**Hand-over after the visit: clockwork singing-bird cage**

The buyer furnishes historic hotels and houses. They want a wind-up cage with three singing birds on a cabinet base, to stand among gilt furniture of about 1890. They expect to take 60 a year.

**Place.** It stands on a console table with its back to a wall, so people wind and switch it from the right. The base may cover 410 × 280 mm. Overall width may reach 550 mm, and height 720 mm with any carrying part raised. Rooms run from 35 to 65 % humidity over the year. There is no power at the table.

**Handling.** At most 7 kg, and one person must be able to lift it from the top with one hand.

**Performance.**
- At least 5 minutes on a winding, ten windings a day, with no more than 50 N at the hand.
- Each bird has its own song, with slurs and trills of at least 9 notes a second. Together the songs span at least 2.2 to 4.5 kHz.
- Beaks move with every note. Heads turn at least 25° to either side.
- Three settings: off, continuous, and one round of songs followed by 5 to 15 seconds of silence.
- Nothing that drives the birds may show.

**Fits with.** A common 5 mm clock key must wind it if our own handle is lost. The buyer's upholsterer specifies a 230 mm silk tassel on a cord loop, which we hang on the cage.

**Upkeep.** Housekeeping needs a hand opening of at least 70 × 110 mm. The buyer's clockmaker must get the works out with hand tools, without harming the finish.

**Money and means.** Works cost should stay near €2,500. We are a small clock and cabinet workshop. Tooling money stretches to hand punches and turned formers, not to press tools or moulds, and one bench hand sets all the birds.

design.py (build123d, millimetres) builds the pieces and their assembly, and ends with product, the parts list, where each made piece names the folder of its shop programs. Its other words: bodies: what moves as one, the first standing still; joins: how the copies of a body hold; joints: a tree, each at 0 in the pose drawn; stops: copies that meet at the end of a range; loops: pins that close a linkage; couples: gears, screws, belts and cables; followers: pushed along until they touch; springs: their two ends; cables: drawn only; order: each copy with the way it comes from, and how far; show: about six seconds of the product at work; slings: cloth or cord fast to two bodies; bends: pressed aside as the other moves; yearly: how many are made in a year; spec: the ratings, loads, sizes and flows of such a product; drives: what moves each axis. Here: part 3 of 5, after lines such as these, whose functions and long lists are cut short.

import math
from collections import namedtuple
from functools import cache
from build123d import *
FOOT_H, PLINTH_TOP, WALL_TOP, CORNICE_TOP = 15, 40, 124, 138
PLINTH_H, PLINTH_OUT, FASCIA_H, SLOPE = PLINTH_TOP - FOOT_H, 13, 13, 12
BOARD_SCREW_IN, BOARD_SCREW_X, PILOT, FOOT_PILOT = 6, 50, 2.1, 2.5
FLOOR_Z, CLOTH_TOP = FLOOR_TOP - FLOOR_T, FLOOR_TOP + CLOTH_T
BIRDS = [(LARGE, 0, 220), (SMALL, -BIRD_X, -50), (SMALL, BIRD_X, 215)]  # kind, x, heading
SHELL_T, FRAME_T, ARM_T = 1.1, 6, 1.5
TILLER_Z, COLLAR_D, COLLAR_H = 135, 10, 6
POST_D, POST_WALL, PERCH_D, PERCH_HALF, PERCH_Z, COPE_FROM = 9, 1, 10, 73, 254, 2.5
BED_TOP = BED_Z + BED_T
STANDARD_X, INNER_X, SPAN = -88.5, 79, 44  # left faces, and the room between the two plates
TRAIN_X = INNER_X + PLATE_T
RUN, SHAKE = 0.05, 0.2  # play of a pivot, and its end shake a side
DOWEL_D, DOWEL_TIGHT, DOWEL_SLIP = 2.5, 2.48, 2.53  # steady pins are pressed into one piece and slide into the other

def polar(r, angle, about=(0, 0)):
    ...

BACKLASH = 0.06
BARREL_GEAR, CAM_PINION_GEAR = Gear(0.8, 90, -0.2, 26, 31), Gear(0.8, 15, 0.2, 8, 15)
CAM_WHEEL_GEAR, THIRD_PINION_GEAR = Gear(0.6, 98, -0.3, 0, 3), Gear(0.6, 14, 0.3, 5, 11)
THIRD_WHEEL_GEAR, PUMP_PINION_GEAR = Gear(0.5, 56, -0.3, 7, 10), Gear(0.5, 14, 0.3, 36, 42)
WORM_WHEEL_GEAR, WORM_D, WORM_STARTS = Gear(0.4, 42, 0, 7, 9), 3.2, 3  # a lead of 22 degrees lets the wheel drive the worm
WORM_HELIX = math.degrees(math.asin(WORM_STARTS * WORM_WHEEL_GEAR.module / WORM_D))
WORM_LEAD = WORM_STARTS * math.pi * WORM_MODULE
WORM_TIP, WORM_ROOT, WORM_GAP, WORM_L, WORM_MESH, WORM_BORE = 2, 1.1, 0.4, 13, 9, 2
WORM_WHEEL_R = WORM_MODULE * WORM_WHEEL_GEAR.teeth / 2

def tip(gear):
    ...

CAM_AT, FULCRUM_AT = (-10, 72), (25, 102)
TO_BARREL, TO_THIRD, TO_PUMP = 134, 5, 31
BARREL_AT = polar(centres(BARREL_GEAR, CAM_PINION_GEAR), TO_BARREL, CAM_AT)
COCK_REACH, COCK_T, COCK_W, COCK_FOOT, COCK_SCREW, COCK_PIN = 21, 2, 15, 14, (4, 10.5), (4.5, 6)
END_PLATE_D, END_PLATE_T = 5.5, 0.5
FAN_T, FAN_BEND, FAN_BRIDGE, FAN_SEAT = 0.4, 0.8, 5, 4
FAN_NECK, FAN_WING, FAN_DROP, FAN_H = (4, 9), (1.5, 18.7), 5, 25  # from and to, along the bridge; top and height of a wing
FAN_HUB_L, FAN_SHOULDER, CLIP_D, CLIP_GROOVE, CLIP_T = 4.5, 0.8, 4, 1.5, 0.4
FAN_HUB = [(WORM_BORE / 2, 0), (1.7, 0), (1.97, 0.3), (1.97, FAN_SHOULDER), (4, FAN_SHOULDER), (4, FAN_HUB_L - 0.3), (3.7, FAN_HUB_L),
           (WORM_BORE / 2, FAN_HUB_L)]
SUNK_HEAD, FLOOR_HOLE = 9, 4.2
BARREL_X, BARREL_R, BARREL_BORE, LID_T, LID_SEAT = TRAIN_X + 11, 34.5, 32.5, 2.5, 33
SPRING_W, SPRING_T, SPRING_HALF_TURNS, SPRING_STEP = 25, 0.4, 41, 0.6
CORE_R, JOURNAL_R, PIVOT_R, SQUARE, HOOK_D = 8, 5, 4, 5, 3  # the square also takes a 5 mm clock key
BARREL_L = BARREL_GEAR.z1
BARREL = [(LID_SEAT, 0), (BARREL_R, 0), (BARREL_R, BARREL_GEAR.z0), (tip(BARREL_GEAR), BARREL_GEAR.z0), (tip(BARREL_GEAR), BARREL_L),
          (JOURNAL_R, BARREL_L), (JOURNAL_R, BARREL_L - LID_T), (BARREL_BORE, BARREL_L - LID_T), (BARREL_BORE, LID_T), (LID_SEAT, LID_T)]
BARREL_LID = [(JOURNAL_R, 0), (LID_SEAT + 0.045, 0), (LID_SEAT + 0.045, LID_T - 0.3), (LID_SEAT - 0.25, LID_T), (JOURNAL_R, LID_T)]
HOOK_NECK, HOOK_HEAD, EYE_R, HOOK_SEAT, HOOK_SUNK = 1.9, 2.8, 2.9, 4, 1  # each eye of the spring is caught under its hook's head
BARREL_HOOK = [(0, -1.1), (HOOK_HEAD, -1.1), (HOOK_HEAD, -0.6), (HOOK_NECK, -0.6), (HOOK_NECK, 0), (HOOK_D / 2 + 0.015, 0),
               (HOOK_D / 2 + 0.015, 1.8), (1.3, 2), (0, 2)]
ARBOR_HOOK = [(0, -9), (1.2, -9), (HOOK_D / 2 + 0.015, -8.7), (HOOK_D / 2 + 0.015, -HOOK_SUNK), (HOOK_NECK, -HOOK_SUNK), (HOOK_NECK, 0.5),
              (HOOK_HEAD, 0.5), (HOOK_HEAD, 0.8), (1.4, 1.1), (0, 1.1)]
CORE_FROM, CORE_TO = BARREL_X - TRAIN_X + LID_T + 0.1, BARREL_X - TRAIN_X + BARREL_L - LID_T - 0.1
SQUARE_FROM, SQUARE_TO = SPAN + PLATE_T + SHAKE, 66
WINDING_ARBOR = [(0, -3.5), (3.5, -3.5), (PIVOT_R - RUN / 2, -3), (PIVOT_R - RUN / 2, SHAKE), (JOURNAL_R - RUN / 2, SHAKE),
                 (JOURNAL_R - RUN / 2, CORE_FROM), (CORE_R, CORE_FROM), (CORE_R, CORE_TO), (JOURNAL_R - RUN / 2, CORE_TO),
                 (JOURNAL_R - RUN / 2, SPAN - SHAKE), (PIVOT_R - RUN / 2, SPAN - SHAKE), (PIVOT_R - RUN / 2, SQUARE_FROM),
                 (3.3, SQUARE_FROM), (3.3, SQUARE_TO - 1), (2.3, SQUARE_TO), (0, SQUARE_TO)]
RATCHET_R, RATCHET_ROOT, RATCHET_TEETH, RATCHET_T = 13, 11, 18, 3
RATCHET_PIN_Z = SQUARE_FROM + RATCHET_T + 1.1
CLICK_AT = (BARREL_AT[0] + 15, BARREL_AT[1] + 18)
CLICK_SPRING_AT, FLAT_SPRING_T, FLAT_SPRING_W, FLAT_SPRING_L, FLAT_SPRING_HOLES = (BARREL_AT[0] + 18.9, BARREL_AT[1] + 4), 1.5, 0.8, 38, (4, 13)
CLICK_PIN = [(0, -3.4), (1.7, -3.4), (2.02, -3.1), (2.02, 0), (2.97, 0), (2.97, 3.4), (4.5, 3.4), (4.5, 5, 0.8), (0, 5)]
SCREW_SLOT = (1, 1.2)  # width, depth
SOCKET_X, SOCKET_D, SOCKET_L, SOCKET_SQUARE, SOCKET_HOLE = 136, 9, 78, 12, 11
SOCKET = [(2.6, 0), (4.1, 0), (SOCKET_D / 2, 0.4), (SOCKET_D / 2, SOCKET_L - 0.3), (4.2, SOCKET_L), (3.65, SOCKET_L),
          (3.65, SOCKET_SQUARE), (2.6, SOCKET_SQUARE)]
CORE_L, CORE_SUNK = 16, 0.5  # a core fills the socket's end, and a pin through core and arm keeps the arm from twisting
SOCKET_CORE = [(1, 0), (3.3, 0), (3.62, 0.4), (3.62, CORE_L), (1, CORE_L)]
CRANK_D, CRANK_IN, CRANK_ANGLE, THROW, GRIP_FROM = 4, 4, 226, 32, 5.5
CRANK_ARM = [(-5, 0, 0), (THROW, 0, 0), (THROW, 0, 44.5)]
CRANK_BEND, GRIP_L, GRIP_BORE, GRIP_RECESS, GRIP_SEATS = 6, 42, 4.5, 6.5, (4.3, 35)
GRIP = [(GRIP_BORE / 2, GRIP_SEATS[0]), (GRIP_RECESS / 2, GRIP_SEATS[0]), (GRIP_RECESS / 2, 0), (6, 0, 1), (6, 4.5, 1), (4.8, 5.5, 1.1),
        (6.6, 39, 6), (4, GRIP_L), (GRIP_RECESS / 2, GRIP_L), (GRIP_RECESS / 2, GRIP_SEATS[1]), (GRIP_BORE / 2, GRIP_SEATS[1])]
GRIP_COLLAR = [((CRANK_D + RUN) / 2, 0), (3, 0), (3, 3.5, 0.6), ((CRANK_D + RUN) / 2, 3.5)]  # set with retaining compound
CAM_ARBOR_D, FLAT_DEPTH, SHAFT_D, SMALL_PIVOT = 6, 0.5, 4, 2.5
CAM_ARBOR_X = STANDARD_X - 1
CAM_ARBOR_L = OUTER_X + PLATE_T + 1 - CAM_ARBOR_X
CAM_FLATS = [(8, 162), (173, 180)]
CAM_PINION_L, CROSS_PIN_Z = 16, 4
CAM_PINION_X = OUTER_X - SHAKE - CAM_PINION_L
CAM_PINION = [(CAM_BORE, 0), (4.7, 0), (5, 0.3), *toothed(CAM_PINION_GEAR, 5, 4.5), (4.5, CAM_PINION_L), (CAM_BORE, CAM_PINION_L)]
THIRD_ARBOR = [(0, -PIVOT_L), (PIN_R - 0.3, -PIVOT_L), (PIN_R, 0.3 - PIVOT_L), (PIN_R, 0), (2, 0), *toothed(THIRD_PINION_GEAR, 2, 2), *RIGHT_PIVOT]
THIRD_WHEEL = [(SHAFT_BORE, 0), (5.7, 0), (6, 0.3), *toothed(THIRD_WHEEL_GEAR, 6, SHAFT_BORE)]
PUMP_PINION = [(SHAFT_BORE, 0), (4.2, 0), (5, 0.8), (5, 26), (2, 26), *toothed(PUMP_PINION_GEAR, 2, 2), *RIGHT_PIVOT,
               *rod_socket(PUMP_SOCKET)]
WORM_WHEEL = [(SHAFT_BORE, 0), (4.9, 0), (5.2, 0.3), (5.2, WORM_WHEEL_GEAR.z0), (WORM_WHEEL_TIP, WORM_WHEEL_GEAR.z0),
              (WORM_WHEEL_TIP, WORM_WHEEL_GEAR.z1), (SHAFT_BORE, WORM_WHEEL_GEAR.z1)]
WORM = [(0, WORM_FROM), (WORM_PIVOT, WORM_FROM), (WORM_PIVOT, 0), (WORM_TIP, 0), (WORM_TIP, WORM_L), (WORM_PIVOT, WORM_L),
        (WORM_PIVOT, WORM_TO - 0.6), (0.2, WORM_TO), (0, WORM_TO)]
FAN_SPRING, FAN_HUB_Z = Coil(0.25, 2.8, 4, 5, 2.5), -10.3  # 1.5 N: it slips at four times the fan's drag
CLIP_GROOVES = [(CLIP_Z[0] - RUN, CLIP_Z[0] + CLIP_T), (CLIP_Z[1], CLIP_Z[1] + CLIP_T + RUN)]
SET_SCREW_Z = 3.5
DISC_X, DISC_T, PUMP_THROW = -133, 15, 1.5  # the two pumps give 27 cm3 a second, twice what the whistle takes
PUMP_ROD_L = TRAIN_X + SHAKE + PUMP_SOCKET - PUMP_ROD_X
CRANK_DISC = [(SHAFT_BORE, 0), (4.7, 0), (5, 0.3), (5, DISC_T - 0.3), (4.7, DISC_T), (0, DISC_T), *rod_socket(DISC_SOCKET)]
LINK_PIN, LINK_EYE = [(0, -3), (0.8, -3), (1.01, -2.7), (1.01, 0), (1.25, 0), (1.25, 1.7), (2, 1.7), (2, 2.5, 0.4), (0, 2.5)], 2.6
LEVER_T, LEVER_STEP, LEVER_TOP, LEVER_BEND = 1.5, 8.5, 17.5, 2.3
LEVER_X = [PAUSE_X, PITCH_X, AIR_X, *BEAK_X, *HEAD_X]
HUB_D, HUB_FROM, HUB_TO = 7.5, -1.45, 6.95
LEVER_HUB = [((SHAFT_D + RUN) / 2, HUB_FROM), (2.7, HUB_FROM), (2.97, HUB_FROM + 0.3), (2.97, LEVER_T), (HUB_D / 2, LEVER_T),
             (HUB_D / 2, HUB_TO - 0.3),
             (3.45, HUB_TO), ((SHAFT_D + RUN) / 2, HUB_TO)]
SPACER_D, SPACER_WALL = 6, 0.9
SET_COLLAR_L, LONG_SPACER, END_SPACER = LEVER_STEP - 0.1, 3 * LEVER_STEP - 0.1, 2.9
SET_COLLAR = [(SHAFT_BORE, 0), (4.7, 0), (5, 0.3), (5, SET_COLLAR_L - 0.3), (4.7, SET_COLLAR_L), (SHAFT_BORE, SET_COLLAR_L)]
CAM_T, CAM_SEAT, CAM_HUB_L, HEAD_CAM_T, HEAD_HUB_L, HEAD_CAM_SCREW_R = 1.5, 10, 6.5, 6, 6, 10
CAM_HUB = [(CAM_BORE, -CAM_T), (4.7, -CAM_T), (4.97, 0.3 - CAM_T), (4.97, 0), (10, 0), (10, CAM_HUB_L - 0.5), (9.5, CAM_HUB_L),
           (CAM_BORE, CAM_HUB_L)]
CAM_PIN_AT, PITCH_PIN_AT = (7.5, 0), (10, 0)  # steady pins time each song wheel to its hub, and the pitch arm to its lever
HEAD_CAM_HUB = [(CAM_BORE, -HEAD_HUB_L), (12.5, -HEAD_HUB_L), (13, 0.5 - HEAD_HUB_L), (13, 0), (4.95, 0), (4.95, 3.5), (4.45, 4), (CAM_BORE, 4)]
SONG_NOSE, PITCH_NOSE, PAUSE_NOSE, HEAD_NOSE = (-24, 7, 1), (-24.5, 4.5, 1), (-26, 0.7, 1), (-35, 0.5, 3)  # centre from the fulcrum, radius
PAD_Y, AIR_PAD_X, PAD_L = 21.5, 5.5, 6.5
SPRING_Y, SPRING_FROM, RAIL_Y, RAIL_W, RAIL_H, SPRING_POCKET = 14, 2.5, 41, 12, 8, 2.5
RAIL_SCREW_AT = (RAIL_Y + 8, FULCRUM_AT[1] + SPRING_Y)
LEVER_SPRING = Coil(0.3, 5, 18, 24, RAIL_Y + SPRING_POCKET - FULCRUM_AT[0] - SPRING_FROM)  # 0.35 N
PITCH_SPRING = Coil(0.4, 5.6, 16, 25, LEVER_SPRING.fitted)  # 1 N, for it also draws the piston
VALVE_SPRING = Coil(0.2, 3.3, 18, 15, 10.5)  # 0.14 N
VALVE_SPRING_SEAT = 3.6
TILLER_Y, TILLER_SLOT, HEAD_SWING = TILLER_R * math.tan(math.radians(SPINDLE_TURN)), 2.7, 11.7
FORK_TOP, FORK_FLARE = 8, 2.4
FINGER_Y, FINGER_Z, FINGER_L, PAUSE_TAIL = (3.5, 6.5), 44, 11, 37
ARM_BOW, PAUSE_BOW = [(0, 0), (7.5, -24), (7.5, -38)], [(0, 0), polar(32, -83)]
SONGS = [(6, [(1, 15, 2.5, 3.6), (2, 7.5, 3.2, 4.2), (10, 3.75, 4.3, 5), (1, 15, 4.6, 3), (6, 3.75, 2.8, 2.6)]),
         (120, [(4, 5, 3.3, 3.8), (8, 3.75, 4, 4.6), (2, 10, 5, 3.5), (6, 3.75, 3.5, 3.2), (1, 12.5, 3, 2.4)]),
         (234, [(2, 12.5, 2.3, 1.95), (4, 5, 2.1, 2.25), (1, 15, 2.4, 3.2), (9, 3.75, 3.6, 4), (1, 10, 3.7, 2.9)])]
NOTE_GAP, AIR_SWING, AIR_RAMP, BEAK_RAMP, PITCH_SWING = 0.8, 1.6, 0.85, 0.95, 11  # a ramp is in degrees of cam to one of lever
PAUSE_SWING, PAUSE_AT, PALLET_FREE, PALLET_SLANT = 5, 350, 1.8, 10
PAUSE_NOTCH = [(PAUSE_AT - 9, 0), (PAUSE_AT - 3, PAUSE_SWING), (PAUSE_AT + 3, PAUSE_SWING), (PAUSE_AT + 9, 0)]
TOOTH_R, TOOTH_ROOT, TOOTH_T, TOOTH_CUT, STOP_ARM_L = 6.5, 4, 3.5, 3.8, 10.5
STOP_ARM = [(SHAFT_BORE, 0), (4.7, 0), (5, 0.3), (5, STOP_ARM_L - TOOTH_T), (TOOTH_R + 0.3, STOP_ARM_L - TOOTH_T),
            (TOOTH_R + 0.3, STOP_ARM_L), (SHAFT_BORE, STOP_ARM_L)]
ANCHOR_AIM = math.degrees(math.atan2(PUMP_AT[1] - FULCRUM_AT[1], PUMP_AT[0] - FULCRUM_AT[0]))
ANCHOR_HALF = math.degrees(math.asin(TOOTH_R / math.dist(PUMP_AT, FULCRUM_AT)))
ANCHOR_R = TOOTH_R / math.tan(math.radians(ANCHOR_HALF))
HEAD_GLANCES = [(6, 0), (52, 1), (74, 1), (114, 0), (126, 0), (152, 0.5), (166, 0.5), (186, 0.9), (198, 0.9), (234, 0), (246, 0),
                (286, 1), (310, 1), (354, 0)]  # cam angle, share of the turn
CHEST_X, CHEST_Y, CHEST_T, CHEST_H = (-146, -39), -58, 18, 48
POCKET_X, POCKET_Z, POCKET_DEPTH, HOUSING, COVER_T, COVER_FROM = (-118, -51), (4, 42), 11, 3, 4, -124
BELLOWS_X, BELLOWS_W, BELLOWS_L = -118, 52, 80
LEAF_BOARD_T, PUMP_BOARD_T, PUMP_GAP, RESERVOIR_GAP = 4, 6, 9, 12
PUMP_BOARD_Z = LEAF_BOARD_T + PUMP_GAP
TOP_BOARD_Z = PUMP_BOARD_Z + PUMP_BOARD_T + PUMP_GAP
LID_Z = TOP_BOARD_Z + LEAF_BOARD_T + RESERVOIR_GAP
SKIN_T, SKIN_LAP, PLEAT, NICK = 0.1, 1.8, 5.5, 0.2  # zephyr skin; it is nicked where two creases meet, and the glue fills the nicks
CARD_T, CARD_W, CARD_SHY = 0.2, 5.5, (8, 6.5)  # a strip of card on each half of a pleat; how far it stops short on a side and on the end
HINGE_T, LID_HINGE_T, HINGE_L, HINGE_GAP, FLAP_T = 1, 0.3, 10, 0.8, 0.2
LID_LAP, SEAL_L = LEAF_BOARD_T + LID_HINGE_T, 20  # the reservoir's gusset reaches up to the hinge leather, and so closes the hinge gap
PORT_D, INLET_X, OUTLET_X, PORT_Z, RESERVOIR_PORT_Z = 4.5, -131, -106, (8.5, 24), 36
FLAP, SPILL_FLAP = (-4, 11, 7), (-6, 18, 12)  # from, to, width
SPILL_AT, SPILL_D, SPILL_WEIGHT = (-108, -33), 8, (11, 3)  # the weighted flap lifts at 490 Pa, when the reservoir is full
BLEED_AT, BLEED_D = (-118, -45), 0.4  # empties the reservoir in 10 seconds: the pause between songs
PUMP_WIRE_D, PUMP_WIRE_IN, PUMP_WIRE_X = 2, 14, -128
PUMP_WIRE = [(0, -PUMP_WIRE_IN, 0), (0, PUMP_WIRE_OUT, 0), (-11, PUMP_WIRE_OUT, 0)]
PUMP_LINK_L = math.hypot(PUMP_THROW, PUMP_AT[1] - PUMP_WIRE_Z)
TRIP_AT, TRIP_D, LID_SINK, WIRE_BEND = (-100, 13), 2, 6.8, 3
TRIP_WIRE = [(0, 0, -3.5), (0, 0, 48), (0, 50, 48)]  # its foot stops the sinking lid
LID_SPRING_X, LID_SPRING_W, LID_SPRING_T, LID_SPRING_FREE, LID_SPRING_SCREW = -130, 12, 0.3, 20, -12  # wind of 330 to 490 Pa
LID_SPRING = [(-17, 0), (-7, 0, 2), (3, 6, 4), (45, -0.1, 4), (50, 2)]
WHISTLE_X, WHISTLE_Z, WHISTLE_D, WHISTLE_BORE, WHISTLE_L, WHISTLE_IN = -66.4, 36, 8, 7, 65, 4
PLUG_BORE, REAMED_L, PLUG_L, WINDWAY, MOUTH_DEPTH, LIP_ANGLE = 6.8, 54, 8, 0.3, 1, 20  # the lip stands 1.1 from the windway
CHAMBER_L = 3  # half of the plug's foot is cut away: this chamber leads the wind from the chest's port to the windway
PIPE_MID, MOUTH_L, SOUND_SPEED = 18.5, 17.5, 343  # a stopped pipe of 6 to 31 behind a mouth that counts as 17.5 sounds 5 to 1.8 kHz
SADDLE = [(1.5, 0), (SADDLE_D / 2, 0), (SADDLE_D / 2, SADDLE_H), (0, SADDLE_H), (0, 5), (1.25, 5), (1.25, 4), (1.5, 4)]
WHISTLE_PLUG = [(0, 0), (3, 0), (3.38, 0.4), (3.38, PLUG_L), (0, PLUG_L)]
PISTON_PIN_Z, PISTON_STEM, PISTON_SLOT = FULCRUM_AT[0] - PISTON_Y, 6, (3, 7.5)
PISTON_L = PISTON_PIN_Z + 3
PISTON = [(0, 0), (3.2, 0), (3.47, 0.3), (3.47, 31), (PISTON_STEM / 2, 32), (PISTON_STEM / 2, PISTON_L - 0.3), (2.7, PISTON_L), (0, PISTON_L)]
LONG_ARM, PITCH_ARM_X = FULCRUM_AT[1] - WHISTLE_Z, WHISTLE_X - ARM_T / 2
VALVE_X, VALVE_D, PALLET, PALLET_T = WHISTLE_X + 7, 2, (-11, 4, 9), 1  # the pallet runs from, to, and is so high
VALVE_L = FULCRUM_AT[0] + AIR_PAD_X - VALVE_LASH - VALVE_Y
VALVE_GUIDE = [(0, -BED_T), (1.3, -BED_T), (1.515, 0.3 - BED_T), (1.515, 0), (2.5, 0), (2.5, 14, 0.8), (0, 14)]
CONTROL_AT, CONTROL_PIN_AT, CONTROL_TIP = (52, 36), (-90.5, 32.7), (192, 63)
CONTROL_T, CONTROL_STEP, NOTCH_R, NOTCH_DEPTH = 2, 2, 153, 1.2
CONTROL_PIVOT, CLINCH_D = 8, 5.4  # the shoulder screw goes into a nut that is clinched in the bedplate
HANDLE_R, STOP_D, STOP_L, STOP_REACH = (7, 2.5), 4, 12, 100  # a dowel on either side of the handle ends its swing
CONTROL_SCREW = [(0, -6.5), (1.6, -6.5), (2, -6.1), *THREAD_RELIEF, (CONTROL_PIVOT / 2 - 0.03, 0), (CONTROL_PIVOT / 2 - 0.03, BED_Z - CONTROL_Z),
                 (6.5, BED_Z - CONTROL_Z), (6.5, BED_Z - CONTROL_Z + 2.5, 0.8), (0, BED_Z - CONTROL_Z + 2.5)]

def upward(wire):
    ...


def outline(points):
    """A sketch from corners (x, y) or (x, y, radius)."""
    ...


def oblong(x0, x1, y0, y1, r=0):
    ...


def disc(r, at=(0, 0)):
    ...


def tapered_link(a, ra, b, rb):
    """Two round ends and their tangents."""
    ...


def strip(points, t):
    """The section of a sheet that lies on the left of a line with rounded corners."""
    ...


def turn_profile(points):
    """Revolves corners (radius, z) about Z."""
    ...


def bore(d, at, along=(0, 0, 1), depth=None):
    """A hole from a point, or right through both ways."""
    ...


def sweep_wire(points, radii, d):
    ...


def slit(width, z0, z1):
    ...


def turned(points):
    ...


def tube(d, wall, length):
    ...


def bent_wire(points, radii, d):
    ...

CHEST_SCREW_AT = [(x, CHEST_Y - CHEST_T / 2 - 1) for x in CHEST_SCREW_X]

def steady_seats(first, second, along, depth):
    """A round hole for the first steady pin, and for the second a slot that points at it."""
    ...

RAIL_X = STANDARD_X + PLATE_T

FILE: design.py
def make_rail():
    length, y = INNER_X - RAIL_X, RAIL_SCREW_AT[0] - RAIL_Y
    with BuildPart() as piece:
        extrude(oblong(0, RAIL_W, -RAIL_H / 2, RAIL_H / 2), length)
        for x in LEVER_X:
            bore(6, (0, 0, x + LEVER_T / 2 - RAIL_X), (1, 0, 0), SPRING_POCKET)
        for z, way in ((0, 1), (length, -1)):
            bore(3, (y, 0, z), (0, 0, way), 8)
            bore(2.5, (y, 0, z), (0, 0, way), 10)
    return piece.part


# ---------------------------------------------------------------- Spring motor and train
def tooth_gaps(gear, helix=0):
    """The ring that the hob takes from a blank: 20 degree involute teeth, one of them on +x."""
    slant = math.cos(math.radians(helix))
    pitch, pressure = gear.module * gear.teeth / 2 / slant, math.atan(math.tan(math.radians(20)) / slant)
    base, root, top = pitch * math.cos(pressure), pitch + gear.module * (gear.shift - 1.25), pitch + gear.module * (gear.shift + 1.04)
    involute = lambda angle: math.tan(angle) - angle
    thick = gear.module * (math.pi / 2 / slant + 2 * gear.shift * math.tan(pressure)) - BACKLASH
    half = lambda r: math.degrees(thick / (2 * pitch) + involute(pressure) - involute(math.acos(min(base / r, 1))))
    low, step, edges = max(base, root), 360 / gear.teeth, []
    for k in range(gear.teeth):
        spot = lambda r, side: polar(r, k * step + side * half(r))
        for side in (-1, 1):
            edges.append(Edge.make_three_point_arc(spot(low, side), spot((low + top) / 2, side), spot(top, side)))
            if root < low:
                edges.append(Edge.make_line(spot(root, side), spot(low, side)))
        edges += [Edge.make_line(spot(top, -1), spot(top, 1)), Edge.make_line(spot(root, 1), polar(root, (k + 1) * step - half(root)))]
    return Plane.XY.offset(gear.z0) * Face(Wire.make_circle(top + 1), [Wire(edges)])


def cut_teeth(gear):
    extrude(tooth_gaps(gear), gear.z1 - gear.z0, dir=(0, 0, 1), mode=Mode.SUBTRACT)


def meshed(angle, gear, line, other):
    """The angle of a wheel that lies in the direction of line from one that stands at angle."""
    return line + 180 + (180 - (angle - line) * gear.teeth) / other.teeth


def cross_out(rim, t):
    """Five crossings between hub and rim."""
    hub, spoke = 10, 2
    for k in range(5):
        ends = [[polar(r, 72 * k + a) for a in (math.degrees(math.asin(spoke / r)), 36, 72 - math.degrees(math.asin(spoke / r)))]
                for r in (hub, rim)]
        edges = [*(Edge.make_three_point_arc(*e) for e in ends), *(Edge.make_line(ends[0][i], ends[1][i]) for i in (0, 2))]
        extrude(upward(Wire(edges)), t, mode=Mode.SUBTRACT)


def set_screw_hole(z=SET_SCREW_Z):
    bore(3, (0, 0, z), (0, 1, 0), 20)


def make_barrel():
    with BuildPart() as piece:
        turn_profile(BARREL)
        cut_teeth(BARREL_GEAR)
        bore(HOOK_D, (0, 0, BARREL_L / 2), (0, 1, 0), 40)
    return piece.part


def make_barrel_hook():
    return turned(BARREL_HOOK)


def make_arbor_hook():
    return turned(ARBOR_HOOK)


def make_barrel_lid():
    return turned(BARREL_LID)


BARREL_ANGLE = meshed(0, CAM_PINION_GEAR, TO_BARREL, BARREL_GEAR)
BARREL_ANGLE = CRANK_ANGLE + (BARREL_ANGLE - CRANK_ANGLE) % (360 / BARREL_GEAR.teeth)
HOOK_Z = (CORE_FROM + CORE_TO) / 2


def make_mainspring():
    """Part wound, with an eye at each end."""
    faces = []
    for offset in (0, SPRING_T):
        faces.append([Edge.make_three_point_arc(*(polar(CORE_R + RUN + offset + k * SPRING_STEP, 180 * k + a, (SPRING_STEP * (k % 2), 0))
                                                  for a in (0, 90, 180)))
                      for k in range(SPRING_HALF_TURNS)])
    ends = [Edge.make_line(faces[0][0] @ 0, faces[1][0] @ 0), Edge.make_line(faces[0][-1] @ 1, faces[1][-1] @ 1)]
    with BuildPart() as piece:
        extrude(upward(Wire(faces[0] + faces[1] + ends)), SPRING_W / 2, both=True)
        inward = 90 + math.degrees((EYE_R - HOOK_NECK - RUN) / CORE_R)
        bore(2 * EYE_R, (0, 0, 0), (*polar(1, inward), 0), CORE_R + 1.5 * SPRING_T)
        outward = 90 + BARREL_ANGLE - CRANK_ANGLE - math.degrees((EYE_R - HOOK_NECK - RUN) / BARREL_BORE)
        bore(2 * EYE_R, polar(BARREL_BORE - 2 * SPRING_T, outward), (*polar(1, outward), 0), 2)
    return piece.part


def make_winding_arbor():
    with BuildPart() as piece:
        turn_profile(WINDING_ARBOR)
        for k in range(4):
            extrude(Rot(0, 0, 90 * k) * (Plane.XY.offset(SQUARE_FROM) * oblong(SQUARE / 2, 6, -6, 6)), SQUARE_TO, mode=Mode.SUBTRACT)
        bore(HOOK_D, (0, 0, HOOK_Z), (0, 1, 0))
        bore(HOOK_SEAT, (0, CORE_R - HOOK_SUNK, HOOK_Z), (0, 1, 0), CORE_R)
        bore(2, (0, 0, RATCHET_PIN_Z), (0, 1, 0))
    return piece.part


def make_ratchet():
    step, half = 360 / RATCHET_TEETH, (SQUARE + RUN) / 2
    with BuildPart() as piece:
        extrude(outline([polar(r, k * step - CRANK_ANGLE) for k in range(RATCHET_TEETH) for r in (RATCHET_R, RATCHET_ROOT)]), RATCHET_T)
        extrude(oblong(-half, half, -half, half), RATCHET_T, mode=Mode.SUBTRACT)
    return piece.part


def make_click():
    """Stands on the steep face of a tooth; the spring's pull presses it against its pin."""
    x, y = BARREL_AT[0] - CLICK_AT[0], BARREL_AT[1] - CLICK_AT[1] + 0.3
    with BuildPart() as piece:
        extrude(outline([(x + RATCHET_ROOT + 0.2, y), (x + 14, y), (x + 17.5, y + 2, 1), (x + 17.5, y + 9), (4, 0), (-3, 0),
                         (x + 13.6, y + 9), (x + 13.2, y + 4)]), RATCHET_T)
        extrude(disc(5.5), RATCHET_T)
        bore(6.2, (0, 0))
    return piece.part


def shoulder_screw(points):
    top = points[-1][1]
    with BuildPart() as piece:
        turn_profile(points)
        slit(SCREW_SLOT[0], top - SCREW_SLOT[1], top)
    return piece.part


def make_click_pin():
    return turned(CLICK_PIN)


def make_flat_spring():
    """Spring of the click and of the control's detent: a round nose at the origin, a thin blade, and a foot with two holes."""
    blade = 4 - FLAT_SPRING_W / 2
    with BuildPart() as piece:
        extrude(oblong(blade, blade + FLAT_SPRING_W, -FLAT_SPRING_L - 1, 0), FLAT_SPRING_T)
        extrude(tapered_link((0, 0), 1.7, (3.6, 0), 0.9), FLAT_SPRING_T)
        extrude(tapered_link((4, -FLAT_SPRING_L - FLAT_SPRING_HOLES[0]), 3.4, (4, -FLAT_SPRING_L - FLAT_SPRING_HOLES[1]), 3.4), FLAT_SPRING_T)
        for s in FLAT_SPRING_HOLES:
            bore(3.4, (4, -FLAT_SPRING_L - s))
    return piece.part


def make_crank_socket():
    half = SQUARE / 2 + RUN
    with BuildPart() as piece:
        turn_profile(SOCKET)
        extrude(oblong(-half, half, -half, half), SOCKET_SQUARE, mode=Mode.SUBTRACT)
        bore(CRANK_D + RUN, (0, 0, SOCKET_L - CRANK_IN), (1, 0, 0))
    return piece.part


def make_socket_core():
    with BuildPart() as piece:
        turn_profile(SOCKET_CORE)
        bore(CRANK_D + RUN, (0, 0, CORE_L + CORE_SUNK - CRANK_IN), (1, 0, 0))
    return piece.part


def make_crank_arm():
    with BuildPart() as piece:
        sweep_wire(CRANK_ARM, [CRANK_BEND], CRANK_D)
        bore(2, (0, 0))
    return piece.part


def make_crank_grip():
    return turned(GRIP)


def make_grip_collar():
    return turned(GRIP_COLLAR)


def make_cam_arbor():
    with BuildPart() as piece:
        extrude(disc(CAM_ARBOR_D / 2), CAM_ARBOR_L)
        for z0, z1 in CAM_FLATS:
            extrude(Plane.XY.offset(z0) * oblong(-5, 5, CAM_ARBOR_D / 2 - FLAT_DEPTH, 5), z1 - z0, mode=Mode.SUBTRACT)
        bore(2, (0, 0, CAM_PINION_X + CROSS_PIN_Z - CAM_ARBOR_X), (0, 1, 0))
    return piece.part


def make_cam_pinion():
    with BuildPart() as piece:
        turn_profile(CAM_PINION)
        cut_teeth(CAM_PINION_GEAR)
        bore(2, (0, 0, CROSS_PIN_Z), (0, 1, 0))
    return piece.part


def make_cam_wheel():
    with BuildPart() as piece:
        extrude(disc(tip(CAM_WHEEL_GEAR)), CAM_WHEEL_GEAR.z1)
        cross_out(25, CAM_WHEEL_GEAR.z1)
        bore(CAM_SEAT, (0, 0))
        bore(DOWEL_D + RUN, CAM_PIN_AT)
        cut_teeth(CAM_WHEEL_GEAR)
    return piece.part


def make_third_arbor():
    with BuildPart() as piece:
        turn_profile(THIRD_ARBOR)
        cut_teeth(THIRD_PINION_GEAR)
    return piece.part


def make_third_wheel():
    with BuildPart() as piece:
        turn_profile(THIRD_WHEEL)
        set_screw_hole()
        cut_teeth(THIRD_WHEEL_GEAR)
    return piece.part


def make_pump_pinion():
    with BuildPart() as piece:
        turn_profile(PUMP_PINION)
        set_screw_hole()
        cut_teeth(PUMP_PINION_GEAR)
    return piece.part


def make_pump_rod():
    return tube(SHAFT_D, 0, PUMP_ROD_L)


def make_crank_disc():
    with BuildPart() as piece:
        turn_profile(CRANK_DISC)
        set_screw_hole()
        bore(2, (-PUMP_THROW, 0, DISC_T), (0, 0, -1), 4)
    return piece.part


def tooth_plan():
    """A snail with one steep face, on -y."""
    back = 278 + math.degrees(math.acos(TOOTH_ROOT / TOOTH_R))
    plan = (disc(TOOTH_ROOT) + outline([(0, 0), (0, -TOOTH_R), polar(TOOTH_R, 278), polar(TOOTH_ROOT, back)])).face()
    return plan.fillet_2d(1.6, plan.vertices().sort_by_distance((0, -TOOTH_ROOT, 0))[:1])


def make_stop_arm():
    with BuildPart() as piece:
        turn_profile(STOP_ARM)
        extrude(Plane.XY.offset(STOP_ARM_L) * (disc(TOOTH_R + 1) - tooth_plan()), TOOTH_CUT, dir=(0, 0, -1), mode=Mode.SUBTRACT)
        set_screw_hole()
    return piece.part


def make_worm_wheel():
    gear = WORM_WHEEL_GEAR
    width = gear.z1 - gear.z0
    twist = math.degrees(width * math.tan(math.radians(WORM_HELIX)) / WORM_WHEEL_R)
    with BuildPart() as piece:
        turn_profile(WORM_WHEEL)
        set_screw_hole()
        add(Solid.extrude_linear_with_rotation(Rot(0, 0, -twist / 2) * tooth_gaps(gear, WORM_HELIX), (0, 0, gear.z0), (0, 0, width), twist),
            mode=Mode.SUBTRACT, clean=False)
    return piece.part


def make_worm():
    """Three starts, right-handed, in one with its arbor; where it meshes, a groove faces +x."""
    flank = (WORM_TIP + 0.1 - WORM_ROOT) * math.tan(math.radians(20))
    section = outline([(WORM_ROOT, -WORM_GAP / 2), (WORM_TIP + 0.1, -WORM_GAP / 2 - flank), (WORM_TIP + 0.1, WORM_GAP / 2 + flank),
                       (WORM_ROOT, WORM_GAP / 2)])
    groove = Solid.sweep(Plane.XZ * section, Edge.make_helix(WORM_LEAD, WORM_LEAD, WORM_D / 2), is_frenet=True)
    with BuildPart() as piece:
        revolve(Rot(0, 0, 40) * (Plane.XZ * outline(WORM)), Axis.Z)
        for z0, z1 in CLIP_GROOVES:
            revolve(Plane.XZ * oblong(CLIP_GROOVE / 2, WORM_TIP, z0, z1), Axis.Z, mode=Mode.SUBTRACT)
        for start in range(WORM_STARTS):
            for k in range(-3, 2):
                add(Pos(0, 0, WORM_MESH + k * WORM_LEAD) * Rot(0, 0, 360 * start / WORM_STARTS) * groove, mode=Mode.SUBTRACT, clean=False)
    return piece.part

def make_worm_cock():
    """The bearing is at the origin, and the foot stands up against the standard."""
    with BuildPart() as piece:
        extrude(Plane.XZ * strip([(-4, 0), (COCK_REACH, 0, 2 * COCK_T), (COCK_REACH, COCK_FOOT)], COCK_T), COCK_W / 2, both=True)
        extrude(outline([(-4, -3, 2), (8, -COCK_W / 2), (30, -COCK_W / 2), (30, COCK_W / 2), (8, COCK_W / 2), (-4, 3, 2)]), 20, mode=Mode.INTERSECT)
        bore(2 + RUN, (0, 0))
        for s in (1, -1):
            bore(3.4, (0, s * COCK_SCREW[0], COCK_SCREW[1]), (1, 0, 0))
        steady_seats(*((COCK_REACH, s * COCK_PIN[0], COCK_PIN[1]) for s in (-1, 1)), (-1, 0, 0), COCK_T)
    return piece.part


def make_end_plate():
    """Takes the wheel's upward thrust on the point of the worm's arbor."""
    return tube(END_PLATE_D, 0, END_PLATE_T)


def make_fan_hub():
    return turned(FAN_HUB)


def make_fan():
    """A bridge on z = 0, with a wing bent down from either edge."""
    neck = Plane.YZ.offset(FAN_NECK[0]) * strip([(0, 0), (FAN_BRIDGE, 0, FAN_BEND), (FAN_BRIDGE, -FAN_DROP)], FAN_T)
    wing = Plane.XZ.offset(-FAN_BRIDGE) * oblong(*FAN_WING, -FAN_DROP - FAN_H, -FAN_DROP, 1)
    with BuildPart() as piece:
        extrude(oblong(-FAN_NECK[1], FAN_NECK[1], -FAN_SEAT + 0.4, FAN_SEAT - 0.4), FAN_T)
        for turn in (0, 180):
            extrude(Rot(0, 0, turn) * neck, FAN_NECK[1] - FAN_NECK[0])
            extrude(Rot(0, 0, turn) * wing, -FAN_T)
        bore(FAN_SEAT, (0, 0))
    return piece.part


def make_fan_spring():
    return tube(FAN_SPRING.outer, FAN_SPRING.wire, FAN_SPRING.fitted)


# ---------------------------------------------------------------- Cams
def cam_plan(nose, table):
    """A cam from rows (angle of the arbor, fall of the lever in degrees): arcs where it dwells, ramps between."""
    marks = []
    for angle, fall in table:
        centre = Vector(*FULCRUM_AT) - Vector(*CAM_AT) + Vector(*nose[:2]).rotate(Axis.Z, fall)
        marks.append((centre.length - nose[2], math.degrees(math.atan2(centre.Y, centre.X)) - angle))
    edges = []
    for (r0, a0), (r1, a1) in zip(marks, [*marks[1:], (marks[0][0], marks[0][1] - 360)]):
        if abs(r1 - r0) < 1e-6 or a0 - a1 > 10:
            edges.append(Edge.make_three_point_arc(polar(r0, a0), polar((r0 + r1) / 2, (a0 + a1) / 2), polar(r1, a1)))
        else:
            edges.append(Edge.make_line(polar(r0, a0), polar(r1, a1)))
    return upward(Wire(edges))


def notes(*songs):
    """Each note's start, length and two pitches."""
    for start, phrases in songs:
        for count, length, *pitches in phrases:
            yield from ((start + k * length, length, pitches) for k in range(count))
            start += count * length


def note_teeth(songs, swing, ramp):
    """A tooth for each note; those of a trill are as high as their ramps allow."""
    table = []
    for start, length, _ in notes(*songs):
        on, off = start + NOTE_GAP / 2, start + length - NOTE_GAP / 2
        lift = min(swing, (off - on - 0.2) / (2 * ramp))
        table += [(on, 0), (on + ramp * lift, -lift), (off - ramp * lift, -lift), (off, 0)]
    return table


def pipe_length(khz):
    wave = 2 * math.pi * khz / SOUND_SPEED
    return math.atan(1 / (wave * MOUTH_L)) / wave


def song_wheel(nose, table, rim):
    with BuildPart() as piece:
        extrude(cam_plan(nose, table), CAM_T)
        cross_out(rim, CAM_T)
        bore(CAM_SEAT, (0, 0))
        bore(DOWEL_D + RUN, CAM_PIN_AT)
    return piece.part


def make_pitch_cam():
    """Slurs each note, and takes the piston back between two."""
    slurs = [(start + share * length, math.degrees(math.atan((pipe_length(khz) - PIPE_MID) / LONG_ARM)))
             for start, length, pitches in notes(*SONGS) for share, khz in zip((0.25, 0.75), pitches)]
    return song_wheel(PITCH_NOSE, [(-4, 0), (4, 0), *slurs], 26)


def make_air_cam():
    return song_wheel(SONG_NOSE, note_teeth(SONGS, AIR_SWING, AIR_RAMP), 32)


def make_beak_cam(bird):
    """Opens the beak of one bird at each note of its own song."""
    return song_wheel(SONG_NOSE, note_teeth([SONGS[bird]], BIRDS[bird][0].swing, BEAK_RAMP), 32)


def make_pause_cam():
    return song_wheel(PAUSE_NOSE, PAUSE_NOTCH, 25)


def make_head_cam():
    with BuildPart() as piece:
        extrude(cam_plan(HEAD_NOSE, [(angle, share * HEAD_SWING) for angle, share in HEAD_GLANCES]), HEAD_CAM_T)
        bore(CAM_SEAT, (0, 0))
        for k in range(3):
            bore(3.4, polar(HEAD_CAM_SCREW_R, 30 + 120 * k))
    return piece.part


def make_cam_hub():
    with BuildPart() as piece:
        turn_profile(CAM_HUB)
        set_screw_hole(CAM_HUB_L / 2)
        bore(DOWEL_TIGHT, CAM_PIN_AT)
    return piece.part


def make_head_cam_hub():
    with BuildPart() as piece:
        turn_profile(HEAD_CAM_HUB)
        set_screw_hole(-HEAD_HUB_L / 2)
        for k in range(3):
            bore(3, polar(HEAD_CAM_SCREW_R, 30 + 120 * k))
    return piece.part


# ---------------------------------------------------------------- Levers
def lever_head(nose):
    """What all levers share: the boss, an upright with the spring's tang, and the arm with its nose."""
    x, y, r = nose
    outward = math.degrees(math.atan2(FULCRUM_AT[1] + y - CAM_AT[1], FULCRUM_AT[0] + x - CAM_AT[0]))
    half = 30 if r < 2 else 15
    point = polar(-r / math.sin(math.radians(half)), outward, (x, y))
    flank = lambda side, height: (point[0] + (height - point[1]) / math.tan(math.radians(outward + side * half)), height)
    extrude(outline([(SPRING_FROM, 0), (SPRING_FROM, LEVER_TOP), (*flank(1, LEVER_TOP), 1), (*point, r), (*flank(-1, 12), 2),
                     (-SPRING_FROM, 12, 3), (-SPRING_FROM, 0)]), LEVER_T)
    extrude(outline([(0, SPRING_Y - 2), (6.5, SPRING_Y - 1.5, 1), (6.5, SPRING_Y + 1.5, 1), (0, SPRING_Y + 2)]), LEVER_T)
    extrude(disc(4.5), LEVER_T)


def lever_flange(at, way, width, length):
    """A flange bent toward -z. Its outer face lies at that point, square to the way that leads to it."""
    section = strip([(0, -length), (0, LEVER_T, LEVER_T + LEVER_BEND), (-7, LEVER_T)], LEVER_T)
    extrude(Pos(*at) * Rot(0, 0, way) * (Plane.XZ * section), width / 2, both=True)


def bowed_arm(bow, end, r):
    """Hangs between the cam and the pump rod."""
    for a, b in zip(bow, [*bow[1:], end]):
        extrude(tapered_link(a, 2.2, b, r if b == end else 2.2), LEVER_T)


def make_beak_lever():
    with BuildPart() as piece:
        lever_head(SONG_NOSE)
        lever_flange((-FULCRUM_AT[0] - 1, PAD_Y), 90, 10, PAD_L)
        bore(6, (0, 0))
    return piece.part


def make_air_lever():
    with BuildPart() as piece:
        lever_head(SONG_NOSE)
        bowed_arm(ARM_BOW, (0.5, -LONG_ARM), 2.5)
        lever_flange((AIR_PAD_X + LEVER_T, -LONG_ARM), 0, 8, PAD_L)
        bore(6, (0, 0))
    return piece.part


def make_pitch_lever():
    with BuildPart() as piece:
        lever_head(PITCH_NOSE)
        extrude(tapered_link((0, 0), 4, PITCH_PIN_AT, 3), LEVER_T)
        bore(6, (0, 0))
        bore(DOWEL_D + RUN, PITCH_PIN_AT)
    return piece.part


def make_pitch_arm():
    """Sits on the far end of the pitch lever's hub, beside the cam; the piston's pin runs in its fork."""
    half = DOWEL_D / 2 + 0.1
    with BuildPart() as piece:
        extrude(tapered_link((0, 0), 5.5, (0, -LONG_ARM - 1), 3.1), ARM_T)
        extrude(tapered_link((0, 0), 4, PITCH_PIN_AT, 3), ARM_T)
        extrude(tapered_link((0, 0.3 - LONG_ARM), half, (0, -LONG_ARM - 6), half), ARM_T, mode=Mode.SUBTRACT)
        bore(HUB_D + RUN, (0, 0))
        bore(DOWEL_TIGHT, PITCH_PIN_AT)
    return piece.part


def make_pause_lever():
    """Its hook catches the stop arm when the nose falls into the notch, and the sinking reservoir presses its tail and frees it.
    The control's pin holds its finger: half way it can't fall, and further on the pallet under the tail catches the arm."""
    drop = FINGER_Z - FULCRUM_AT[1]
    hook, off = (ANCHOR_AIM + s * (ANCHOR_HALF + PALLET_FREE) for s in (-1, 1))
    heel = polar(4, off + 90 - PALLET_SLANT, polar(ANCHOR_R, off))
    with BuildPart() as piece:
        lever_head(PAUSE_NOSE)
        bowed_arm(PAUSE_BOW, (sum(FINGER_Y) / 2, drop + 6.5), 1.8)
        extrude(tapered_link((0, 0), 3, (PAUSE_TAIL, 0), 2.6), LEVER_T)
        extrude(outline([polar(ANCHOR_R, hook), polar(ANCHOR_R + 2, hook), polar(ANCHOR_R + 5, hook - 7), polar(ANCHOR_R, hook - 7)]), LEVER_T)
        extrude(outline([polar(ANCHOR_R - 4, off), polar(ANCHOR_R, off), heel, (heel[0], 0), (heel[0] - 4, 0)]), LEVER_T)
        lever_flange((sum(FINGER_Y) / 2, drop), -90, FINGER_Y[1] - FINGER_Y[0], FINGER_L)
        bore(6, (0, 0))
        bore(2 + RUN, (PAUSE_TAIL, 0))
    return piece.part


def make_head_lever():
    """Its flared fork stands round the tiller of a bird's spindle."""
    x, y, half = TILLER_Y - FULCRUM_AT[0], TILLER_Z - FULCRUM_AT[1], TILLER_SLOT / 2
    jaw = [(half, y - 2.5, 1), (half, y + FORK_TOP - FORK_FLARE, 0), (half + FORK_FLARE + 0.5, y + FORK_TOP + 0.5, 0)]
    with BuildPart() as piece:
        lever_head(HEAD_NOSE)
        extrude(oblong(x - 4.5, x + 4.5, LEVER_TOP - 3, y + FORK_TOP, 0.4), LEVER_T)
        extrude(outline([(x + s * u, v, r) for s in (1, -1) for u, v, r in jaw[::s]]), LEVER_T, mode=Mode.SUBTRACT)
        bore(6, (0, 0))
    return piece.part


def make_lever_hub():
    return turned(LEVER_HUB)


def make_fulcrum_rod():
    return tube(SHAFT_D, 0, TRAIN_X - STANDARD_X)


def make_set_collar():
    """Keeps the levers beside it over their cams."""
    with BuildPart() as piece:
        turn_profile(SET_COLLAR)
        set_screw_hole()
    return piece.part


def make_long_spacer():
    return tube(SPACER_D, SPACER_WALL, LONG_SPACER)


def make_end_spacer():
    return tube(SPACER_D, SPACER_WALL, END_SPACER)


def make_lever_spring():
    return tube(LEVER_SPRING.outer, LEVER_SPRING.wire, LEVER_SPRING.fitted)


def make_pitch_spring():
    return tube(PITCH_SPRING.outer, PITCH_SPRING.wire, PITCH_SPRING.fitted)


def make_link_pin():
    return turned(LINK_PIN)


def make_pump_link():
    with BuildPart() as piece:
        extrude(tapered_link((0, 0), 2.8, (PUMP_LINK_L, 0), 2.2), ARM_T)
        bore(LINK_EYE, (0, 0))
        bore(PUMP_WIRE_D + 2 * RUN, (PUMP_LINK_L, 0))
    return piece.part


def make_control_lever():
    """About its pivot: the handle under the plinth on the right, the stop pin and three notches on the left."""
    pin, handle = (tuple(Vector(*p) - Vector(*CONTROL_AT))[:2] for p in (CONTROL_PIN_AT, CONTROL_TIP))
    edge = [polar(NOTCH_R - NOTCH_DEPTH * (k % 2), 180 + (k - 3) * CONTROL_STEP / 2) for k in range(7)]
    with BuildPart() as piece:
        extrude(tapered_link((0, 0), HANDLE_R[0], handle, HANDLE_R[1]), CONTROL_T)
        extrude(tapered_link((0, 0), 7.5, pin, 4), CONTROL_T)
        extrude(outline([(pin[0] + 8, pin[1] + 3), *edge, (pin[0] + 8, pin[1] - 3)]), CONTROL_T)
        bore(CONTROL_PIVOT + 2 * RUN, (0, 0))
        bore(2 + RUN, pin)
    return piece.part


def make_control_screw():
    return shoulder_screw(CONTROL_SCREW)


# ---------------------------------------------------------------- Bellows and whistle
def chest_pocket():
    return oblong(*POCKET_X, *POCKET_Z, 3.5)


HOUSINGS = [(0, LEAF_BOARD_T), (PUMP_BOARD_Z + PUMP_BOARD_T, HINGE_T), (TOP_BOARD_Z, LEAF_BOARD_T)]  # height, width
HOUSING_END = BELLOWS_X + BELLOWS_W / 2


def make_wind_chest():
    """Its face toward the bellows is y = 0. Both pumps blow into the pocket, which is open to the reservoir."""
    with BuildPart() as piece:
        extrude(oblong(*CHEST_X, -CHEST_T, 0), CHEST_H)
        extrude(Plane.XZ.offset(CHEST_T) * chest_pocket(), -POCKET_DEPTH, mode=Mode.SUBTRACT)
        for z, width in HOUSINGS:
            y = z + width / 2
            extrude(Plane.XZ * tapered_link((CHEST_X[0] - 5, y), width / 2, (HOUSING_END, y), width / 2), HOUSING, mode=Mode.SUBTRACT)
        extrude(Plane.XZ * oblong(HOUSING_END - 2, HOUSING_END + LEAF_BOARD_T / 2, -1, LEAF_BOARD_T / 2), HOUSING, mode=Mode.SUBTRACT)
        for x, z in [(OUTLET_X, RESERVOIR_PORT_Z), (WHISTLE_X, WHISTLE_Z - BED_TOP), *((x, z) for x in (INLET_X, OUTLET_X) for z in PORT_Z)]:
            bore(PORT_D, (x, 0, z), (0, 1, 0))
        bore(WHISTLE_D + 0.1, (WHISTLE_X, 0, WHISTLE_Z - BED_TOP), (0, -1, 0), WHISTLE_IN)
        bore(VALVE_D + 0.2, (VALVE_X, 0, WHISTLE_Z - BED_TOP), (0, 1, 0))
        for x, y in CHEST_SCREW_AT:
            bore(PILOT, (x, y - CHEST_Y, 0), depth=11)
        bore(PILOT, (LID_SPRING_X, LID_SPRING_SCREW, CHEST_H), (0, 0, -1), 12.5)
    return piece.part


def make_chest_cover():
    with BuildPart() as piece:
        extrude(oblong(COVER_FROM, CHEST_X[1], 0, CHEST_H), COVER_T)
        bore(VALVE_SPRING_SEAT, (VALVE_X, WHISTLE_Z - BED_TOP, 0), depth=VALVE_SPRING.fitted + 2 * PALLET_T - POCKET_DEPTH)
    return piece.part


def bellows_board(start, t):
    extrude(oblong(-BELLOWS_W / 2, BELLOWS_W / 2, start, BELLOWS_L), t)


def make_fixed_board():
    with BuildPart() as piece:
        bellows_board(-HOUSING, LEAF_BOARD_T)
    return piece.part


def make_pump_board():
    with BuildPart() as piece:
        bellows_board(HINGE_GAP, PUMP_BOARD_T)
        bore(PUMP_WIRE_D + RUN, (PUMP_WIRE_X - BELLOWS_X, BELLOWS_L, PUMP_BOARD_T / 2), (0, -1, 0), PUMP_WIRE_IN + 0.5)
    return piece.part


def make_reservoir_board():
    with BuildPart() as piece:
        bellows_board(HINGE_GAP, LEAF_BOARD_T)
        for d, (x, y) in ((TRIP_D + RUN, TRIP_AT), (SPILL_D, SPILL_AT), (BLEED_D, BLEED_AT)):
            bore(d, (x - BELLOWS_X, y - CHEST_Y))
    return piece.part


def setback(angle):
    return SKIN_T * (2 if angle > 0 else 1) * math.tan(math.radians(abs(angle) / 2))


def crease(place, angle, x0, x1):
    """Folds the skin about x of that place, and gives the place of the flat beyond."""
    start = place * Pos(0, -setback(angle))
    line = start * Pos(0, 0, SKIN_T * (2 if angle > 0 else -1)) * Rot(0, math.copysign(90, angle), 0)
    revolve(start * (Plane.XZ * oblong(x0, x1, 0, SKIN_T)), Axis(line), abs(angle))
    return place * Rot(angle, 0, 0)


SKIN_END = Location(Plane((-BELLOWS_W / 2, BELLOWS_L, 0), (-1, 0, 0), (0, 1, 0)))
SKIN_SIDE, CROSSWISE, SKIN_L = SKIN_END * Rot(0, 90, 0), Rot(0, 0, -90), BELLOWS_L - setback(90)


def half_pleat(slope, tilt, lap):
    """From a board's edge to the bottom of the pleat, round one corner: the end laps the side, and the side has tabs on the chest."""
    y0, y1, root = setback(-tilt), slope - setback(2 * tilt), setback(90)
    x0, x1 = (NICK + PLEAT * y / slope for y in (y0, y1))
    turn, seam = -math.degrees(math.acos((PLEAT / slope) ** 2)), math.hypot(x1, y1) - 2 * NICK
    over = 1.1 * SKIN_T / math.sin(math.radians(-turn))
    with BuildPart() as piece:
        extrude(SKIN_END * oblong(-BELLOWS_W / 2, -SKIN_T, -lap, -y0), SKIN_T)
        end = crease(SKIN_END, -tilt, -BELLOWS_W / 2, -x0)
        extrude(end * outline([(-BELLOWS_W / 2, y0), (-x0, y0), (-x1, y1), (-BELLOWS_W / 2, y1)]), SKIN_T)
        mitre = end * Rot(0, 0, -math.degrees(math.atan2(slope, PLEAT))) * Pos(0, over)
        extrude(mitre * oblong(-seam, -2 * NICK, -0.4, -setback(turn)), SKIN_T)
        corner = outline([(-seam, setback(turn)), (-2 * NICK, setback(turn)), (-SKIN_LAP, SKIN_LAP), (SKIN_LAP - seam, SKIN_LAP)])
        extrude(crease(mitre, turn, -seam, -2 * NICK) * corner, SKIN_T)
        extrude(SKIN_SIDE * oblong(SKIN_T, SKIN_L, -lap, -y0), SKIN_T)
        side = crease(SKIN_SIDE, -tilt, x0, SKIN_L)
        extrude(side * outline([(x0, y0), (SKIN_L, y0), (SKIN_L, y1), (x1, y1)]), SKIN_T)
        for place, a, b, slant in ((SKIN_SIDE, NICK, lap, 0), (side, NICK - y1, -NICK, 3)):
            tab = outline([(a, root), (b, root), (b, SKIN_LAP), (a + slant, SKIN_LAP)])
            extrude(crease(place * Pos(BELLOWS_L, 0) * CROSSWISE, 90, a, b) * tab, SKIN_T)
    return piece.part


def gusset(gap, lap):
    """One folded strip, which laps the edges of its two boards."""
    slope, tilt = math.hypot(PLEAT, gap / 2), math.degrees(math.atan2(PLEAT, gap / 2))
    bottom, inset = Rot(-tilt, 0, 0) * Pos(0, slope), NICK + PLEAT * (1 - setback(2 * tilt) / slope)
    with BuildPart() as piece:
        add(half_pleat(slope, tilt, SKIN_LAP))
        mirror(half_pleat(slope, tilt, lap), Plane.XY.offset(gap / 2))
        crease(SKIN_END * bottom, 2 * tilt, -BELLOWS_W / 2, -inset)
        crease(SKIN_SIDE * bottom, 2 * tilt, inset, SKIN_L)
        crease(SKIN_END * CROSSWISE, -90, setback(-tilt), SKIN_LAP)
        mirror(about=Plane.YZ)
    return piece.part


def make_pump_gusset():
    return gusset(PUMP_GAP, SKIN_LAP)


def make_reservoir_gusset():
    return gusset(RESERVOIR_GAP, LID_LAP)


def card(length):
    with BuildPart() as piece:
        extrude(oblong(-length / 2, length / 2, -CARD_W / 2, CARD_W / 2, 1), CARD_T)
    return piece.part


def make_side_card():
    return card(BELLOWS_L - 2 * CARD_SHY[0])


def make_end_card():
    return card(BELLOWS_W - 2 * CARD_SHY[1])


def make_hinge_seal():
    """Lies on the pump board's edge between the two gussets, and closes the end of the hinge gap."""
    with BuildPart() as piece:
        extrude(oblong(0, SEAL_L, SKIN_LAP, PUMP_BOARD_T - SKIN_LAP), FLAP_T)
    return piece.part


def hinge(t):
    with BuildPart() as piece:
        extrude(oblong(-BELLOWS_W / 2, BELLOWS_W / 2, 0, HINGE_L), t)
    return piece.part


def make_leather_hinge():
    return hinge(HINGE_T)


def make_lid_hinge():
    return hinge(LID_HINGE_T)


def flap(start, end, width):
    """Glued at its far end; the port lies at the origin."""
    with BuildPart() as piece:
        extrude(oblong(start, end, -width / 2, width / 2, 1), FLAP_T)
    return piece.part


def make_valve_flap():
    return flap(*FLAP)


def make_spill_flap():
    return flap(*SPILL_FLAP)


def make_spill_weight():
    return tube(SPILL_WEIGHT[0], 0, SPILL_WEIGHT[1])


def make_pump_wire():
    return bent_wire(PUMP_WIRE, [WIRE_BEND], PUMP_WIRE_D)


def make_leather_nut():
    return tube(6, 2, 2)


def make_trip_wire():
    return bent_wire(TRIP_WIRE, [WIRE_BEND], TRIP_D)


def make_reservoir_spring():
    with BuildPart() as piece:
        extrude(Plane.YZ * strip(LID_SPRING, LID_SPRING_T), LID_SPRING_W / 2, both=True)
        bore(3.2, (0, LID_SPRING_SCREW))
    return piece.part


def make_whistle():
    """The mouth opens toward +y at the plug's face."""
    with BuildPart() as piece:
        extrude(disc(WHISTLE_D / 2), WHISTLE_L)
        bore(PLUG_BORE, (0, 0))
        bore(WHISTLE_BORE, (0, 0, WHISTLE_L), (0, 0, -1), REAMED_L)
        mouth = Pos(0, WHISTLE_D / 2 - MOUTH_DEPTH, PLUG_L) * Rot(-LIP_ANGLE, 0, 0)
        extrude(mouth * oblong(-5, 5, 0, 5), 8, mode=Mode.SUBTRACT)
    return piece.part


def make_whistle_plug():
    with BuildPart() as piece:
        turn_profile(WHISTLE_PLUG)
        extrude(oblong(-5, 5, PLUG_BORE / 2 - WINDWAY, 5), PLUG_L, mode=Mode.SUBTRACT)
        extrude(oblong(-5, 5, 0, 5), CHAMBER_L, mode=Mode.SUBTRACT)
    return piece.part


def make_whistle_saddle():
    with BuildPart() as piece:
        turn_profile(SADDLE)
        bore(WHISTLE_D + RUN, (0, 0, WHISTLE_Z - BED_TOP), (0, 1, 0))
    return piece.part


def make_piston():
    with BuildPart() as piece:
        turn_profile(PISTON)
        slit(PISTON_SLOT[0], PISTON_L - PISTON_SLOT[1], PISTON_L)
        bore(DOWEL_TIGHT, (0, 0, PISTON_PIN_Z), (0, 1, 0))
    return piece.part


def make_valve_rod():
    return tube(VALVE_D, 0, VALVE_L)


def make_pallet():
    with BuildPart() as piece:
        extrude(oblong(PALLET[0], PALLET[1], -PALLET[2] / 2, PALLET[2] / 2, 1.5), PALLET_T)
        bore(VALVE_D + RUN, (0, 0))
    return piece.part


def make_pallet_leather():
    return make_pallet()


def make_valve_spring():
    return tube(VALVE_SPRING.outer, VALVE_SPRING.wire, VALVE_SPRING.fitted)


def make_valve_guide():
    with BuildPart() as piece:
        turn_profile(VALVE_GUIDE)
        bore(VALVE_D + 0.2, (0, 0, WHISTLE_Z - BED_TOP), (0, 1, 0))
    return piece.part


# ---------------------------------------------------------------- Standard parts
def make_pan_screw(d, length):
    head, high = {3: (5.6, 2.4), 4: (8, 3.1)}[d]
    return turned([(0, -length), (0.38 * d, -length), (d / 2, 0.12 * d - length), (d / 2, 0), (head / 2, 0), (head / 2, high, 0.55 * high),
                   (0, high)])


def make_set_screw(length, d=3):
    return turned([(0, -length), (0.38 * d, -length), (d / 2, 0.12 * d - length), (d / 2, 0), (0, 0)])


def make_floor_screw():
    """ISO 10642, M4 x 12."""
    return turned([(0, -12), (1.6, -12), (2, -11.6), (2, 2 - SUNK_HEAD / 2), (SUNK_HEAD / 2, 0), (0, 0)])


def make_countersunk_screw(d, length):
    return turned([(0, -length), (0.1, -length), (d / 2, 1.2 * d - length), (d / 2, -d / 2), (d, 0), (0, 0)])


def make_round_screw(length):
    """DIN 96, 3 mm."""
    return shoulder_screw([(0, -length), (0.1, -length), (1.5, 3 - length), (1.5, 0), (3, 0), (3, 2.1, 1.9), (0, 2.1)])


def make_dowel(d, length):
    return turned([(0, 0), (0.4 * d, 0), (d / 2, 0.1 * d), (d / 2, length - 0.1 * d), (0.4 * d, length), (0, length)])


def make_spring_pin():
    """ISO 8752, 2 x 10, with its slot shut."""
    return tube(2, 0.4, 10)


def make_fan_clip():
    """DIN 6799, 1.5, open toward -y."""
    with BuildPart() as piece:
        extrude(disc(CLIP_D / 2), CLIP_T)
        bore(CLIP_GROOVE, (0, 0))
        extrude(oblong(-0.64, 0.64, -CLIP_D, 0), CLIP_T, mode=Mode.SUBTRACT)
    return piece.part


def make_clinch_nut():
    return turned([(2, -0.9), (CLINCH_D / 2, -0.9), (CLINCH_D / 2, 0), (3.95, 0), (3.95, 2), (2, 2)])


def make_nut(d, flats, high):
    with BuildPart() as piece:
        extrude(outline([polar(flats / math.sqrt(3), 60 * k) for k in range(6)]), high)
        bore(d, (0, 0))
    return piece.part


# ---------------------------------------------------------------- Places
def copies(piece, places):
    return [place * piece for place in places]


def lengthwise(x, y):
    """The place of a piece whose z runs along the whistle."""
    return Location(Plane((x, y, WHISTLE_Z), x_dir=(-1, 0, 0), z_dir=(0, 1, 0)))


def spring_seat(x):
    return Pos(x + LEVER_T / 2, FULCRUM_AT[0] + SPRING_FROM, RAIL_SCREW_AT[1]) * RADIAL


def on_perch(rows):
    return [Pos(x, 0, PERCH_Z) * Rot(angle, 0, 0) * Pos(0, 0, PERCH_D / 2) * Rot(0, 0, spin) for x, angle, spin in rows]


def on_post(rows):
    return [Pos(0, 0, z) * Rot(0, 0, angle + 90) * UPRIGHT * Pos(0, 0, POST_D / 2) * Rot(0, 0, spin) for z, angle, spin in rows]


def on_floor(rows):
    return [Pos(x, y, CLOTH_TOP) * Rot(0, 0, heading) for x, y, heading in rows]


def on_pleats(edges):
    """Places on both halves of each gusset's pleat, along these edges of the boards."""
    gussets = [(LEAF_BOARD_T, PUMP_GAP), (PUMP_BOARD_Z + PUMP_BOARD_T, PUMP_GAP), (LID_Z - RESERVOIR_GAP, RESERVOIR_GAP)]
    return [BELLOWS * edge * Pos(0, -PLEAT / 2, z + gap * (2 - s) / 4) * Rot(-math.degrees(math.atan2(gap / 2, s * PLEAT)), 0, 0) * Pos(0, 0, SKIN_T)
            for edge in edges for z, gap in gussets for s in (1, -1)]


OVER, ABOUT, UPRIGHT, RADIAL = Rot(180, 0, 0), Rot(0, 180, 0), Rot(90, 0, 0), Rot(-90, 0, 0)
ON_SLOPE = Pos(0, -SLOPE / 2, PLINTH_TOP - SLOPE / 2) * Rot(45, 0, 0)
HALVES = [Rot(0, 0, 0), Rot(0, 0, 180)]
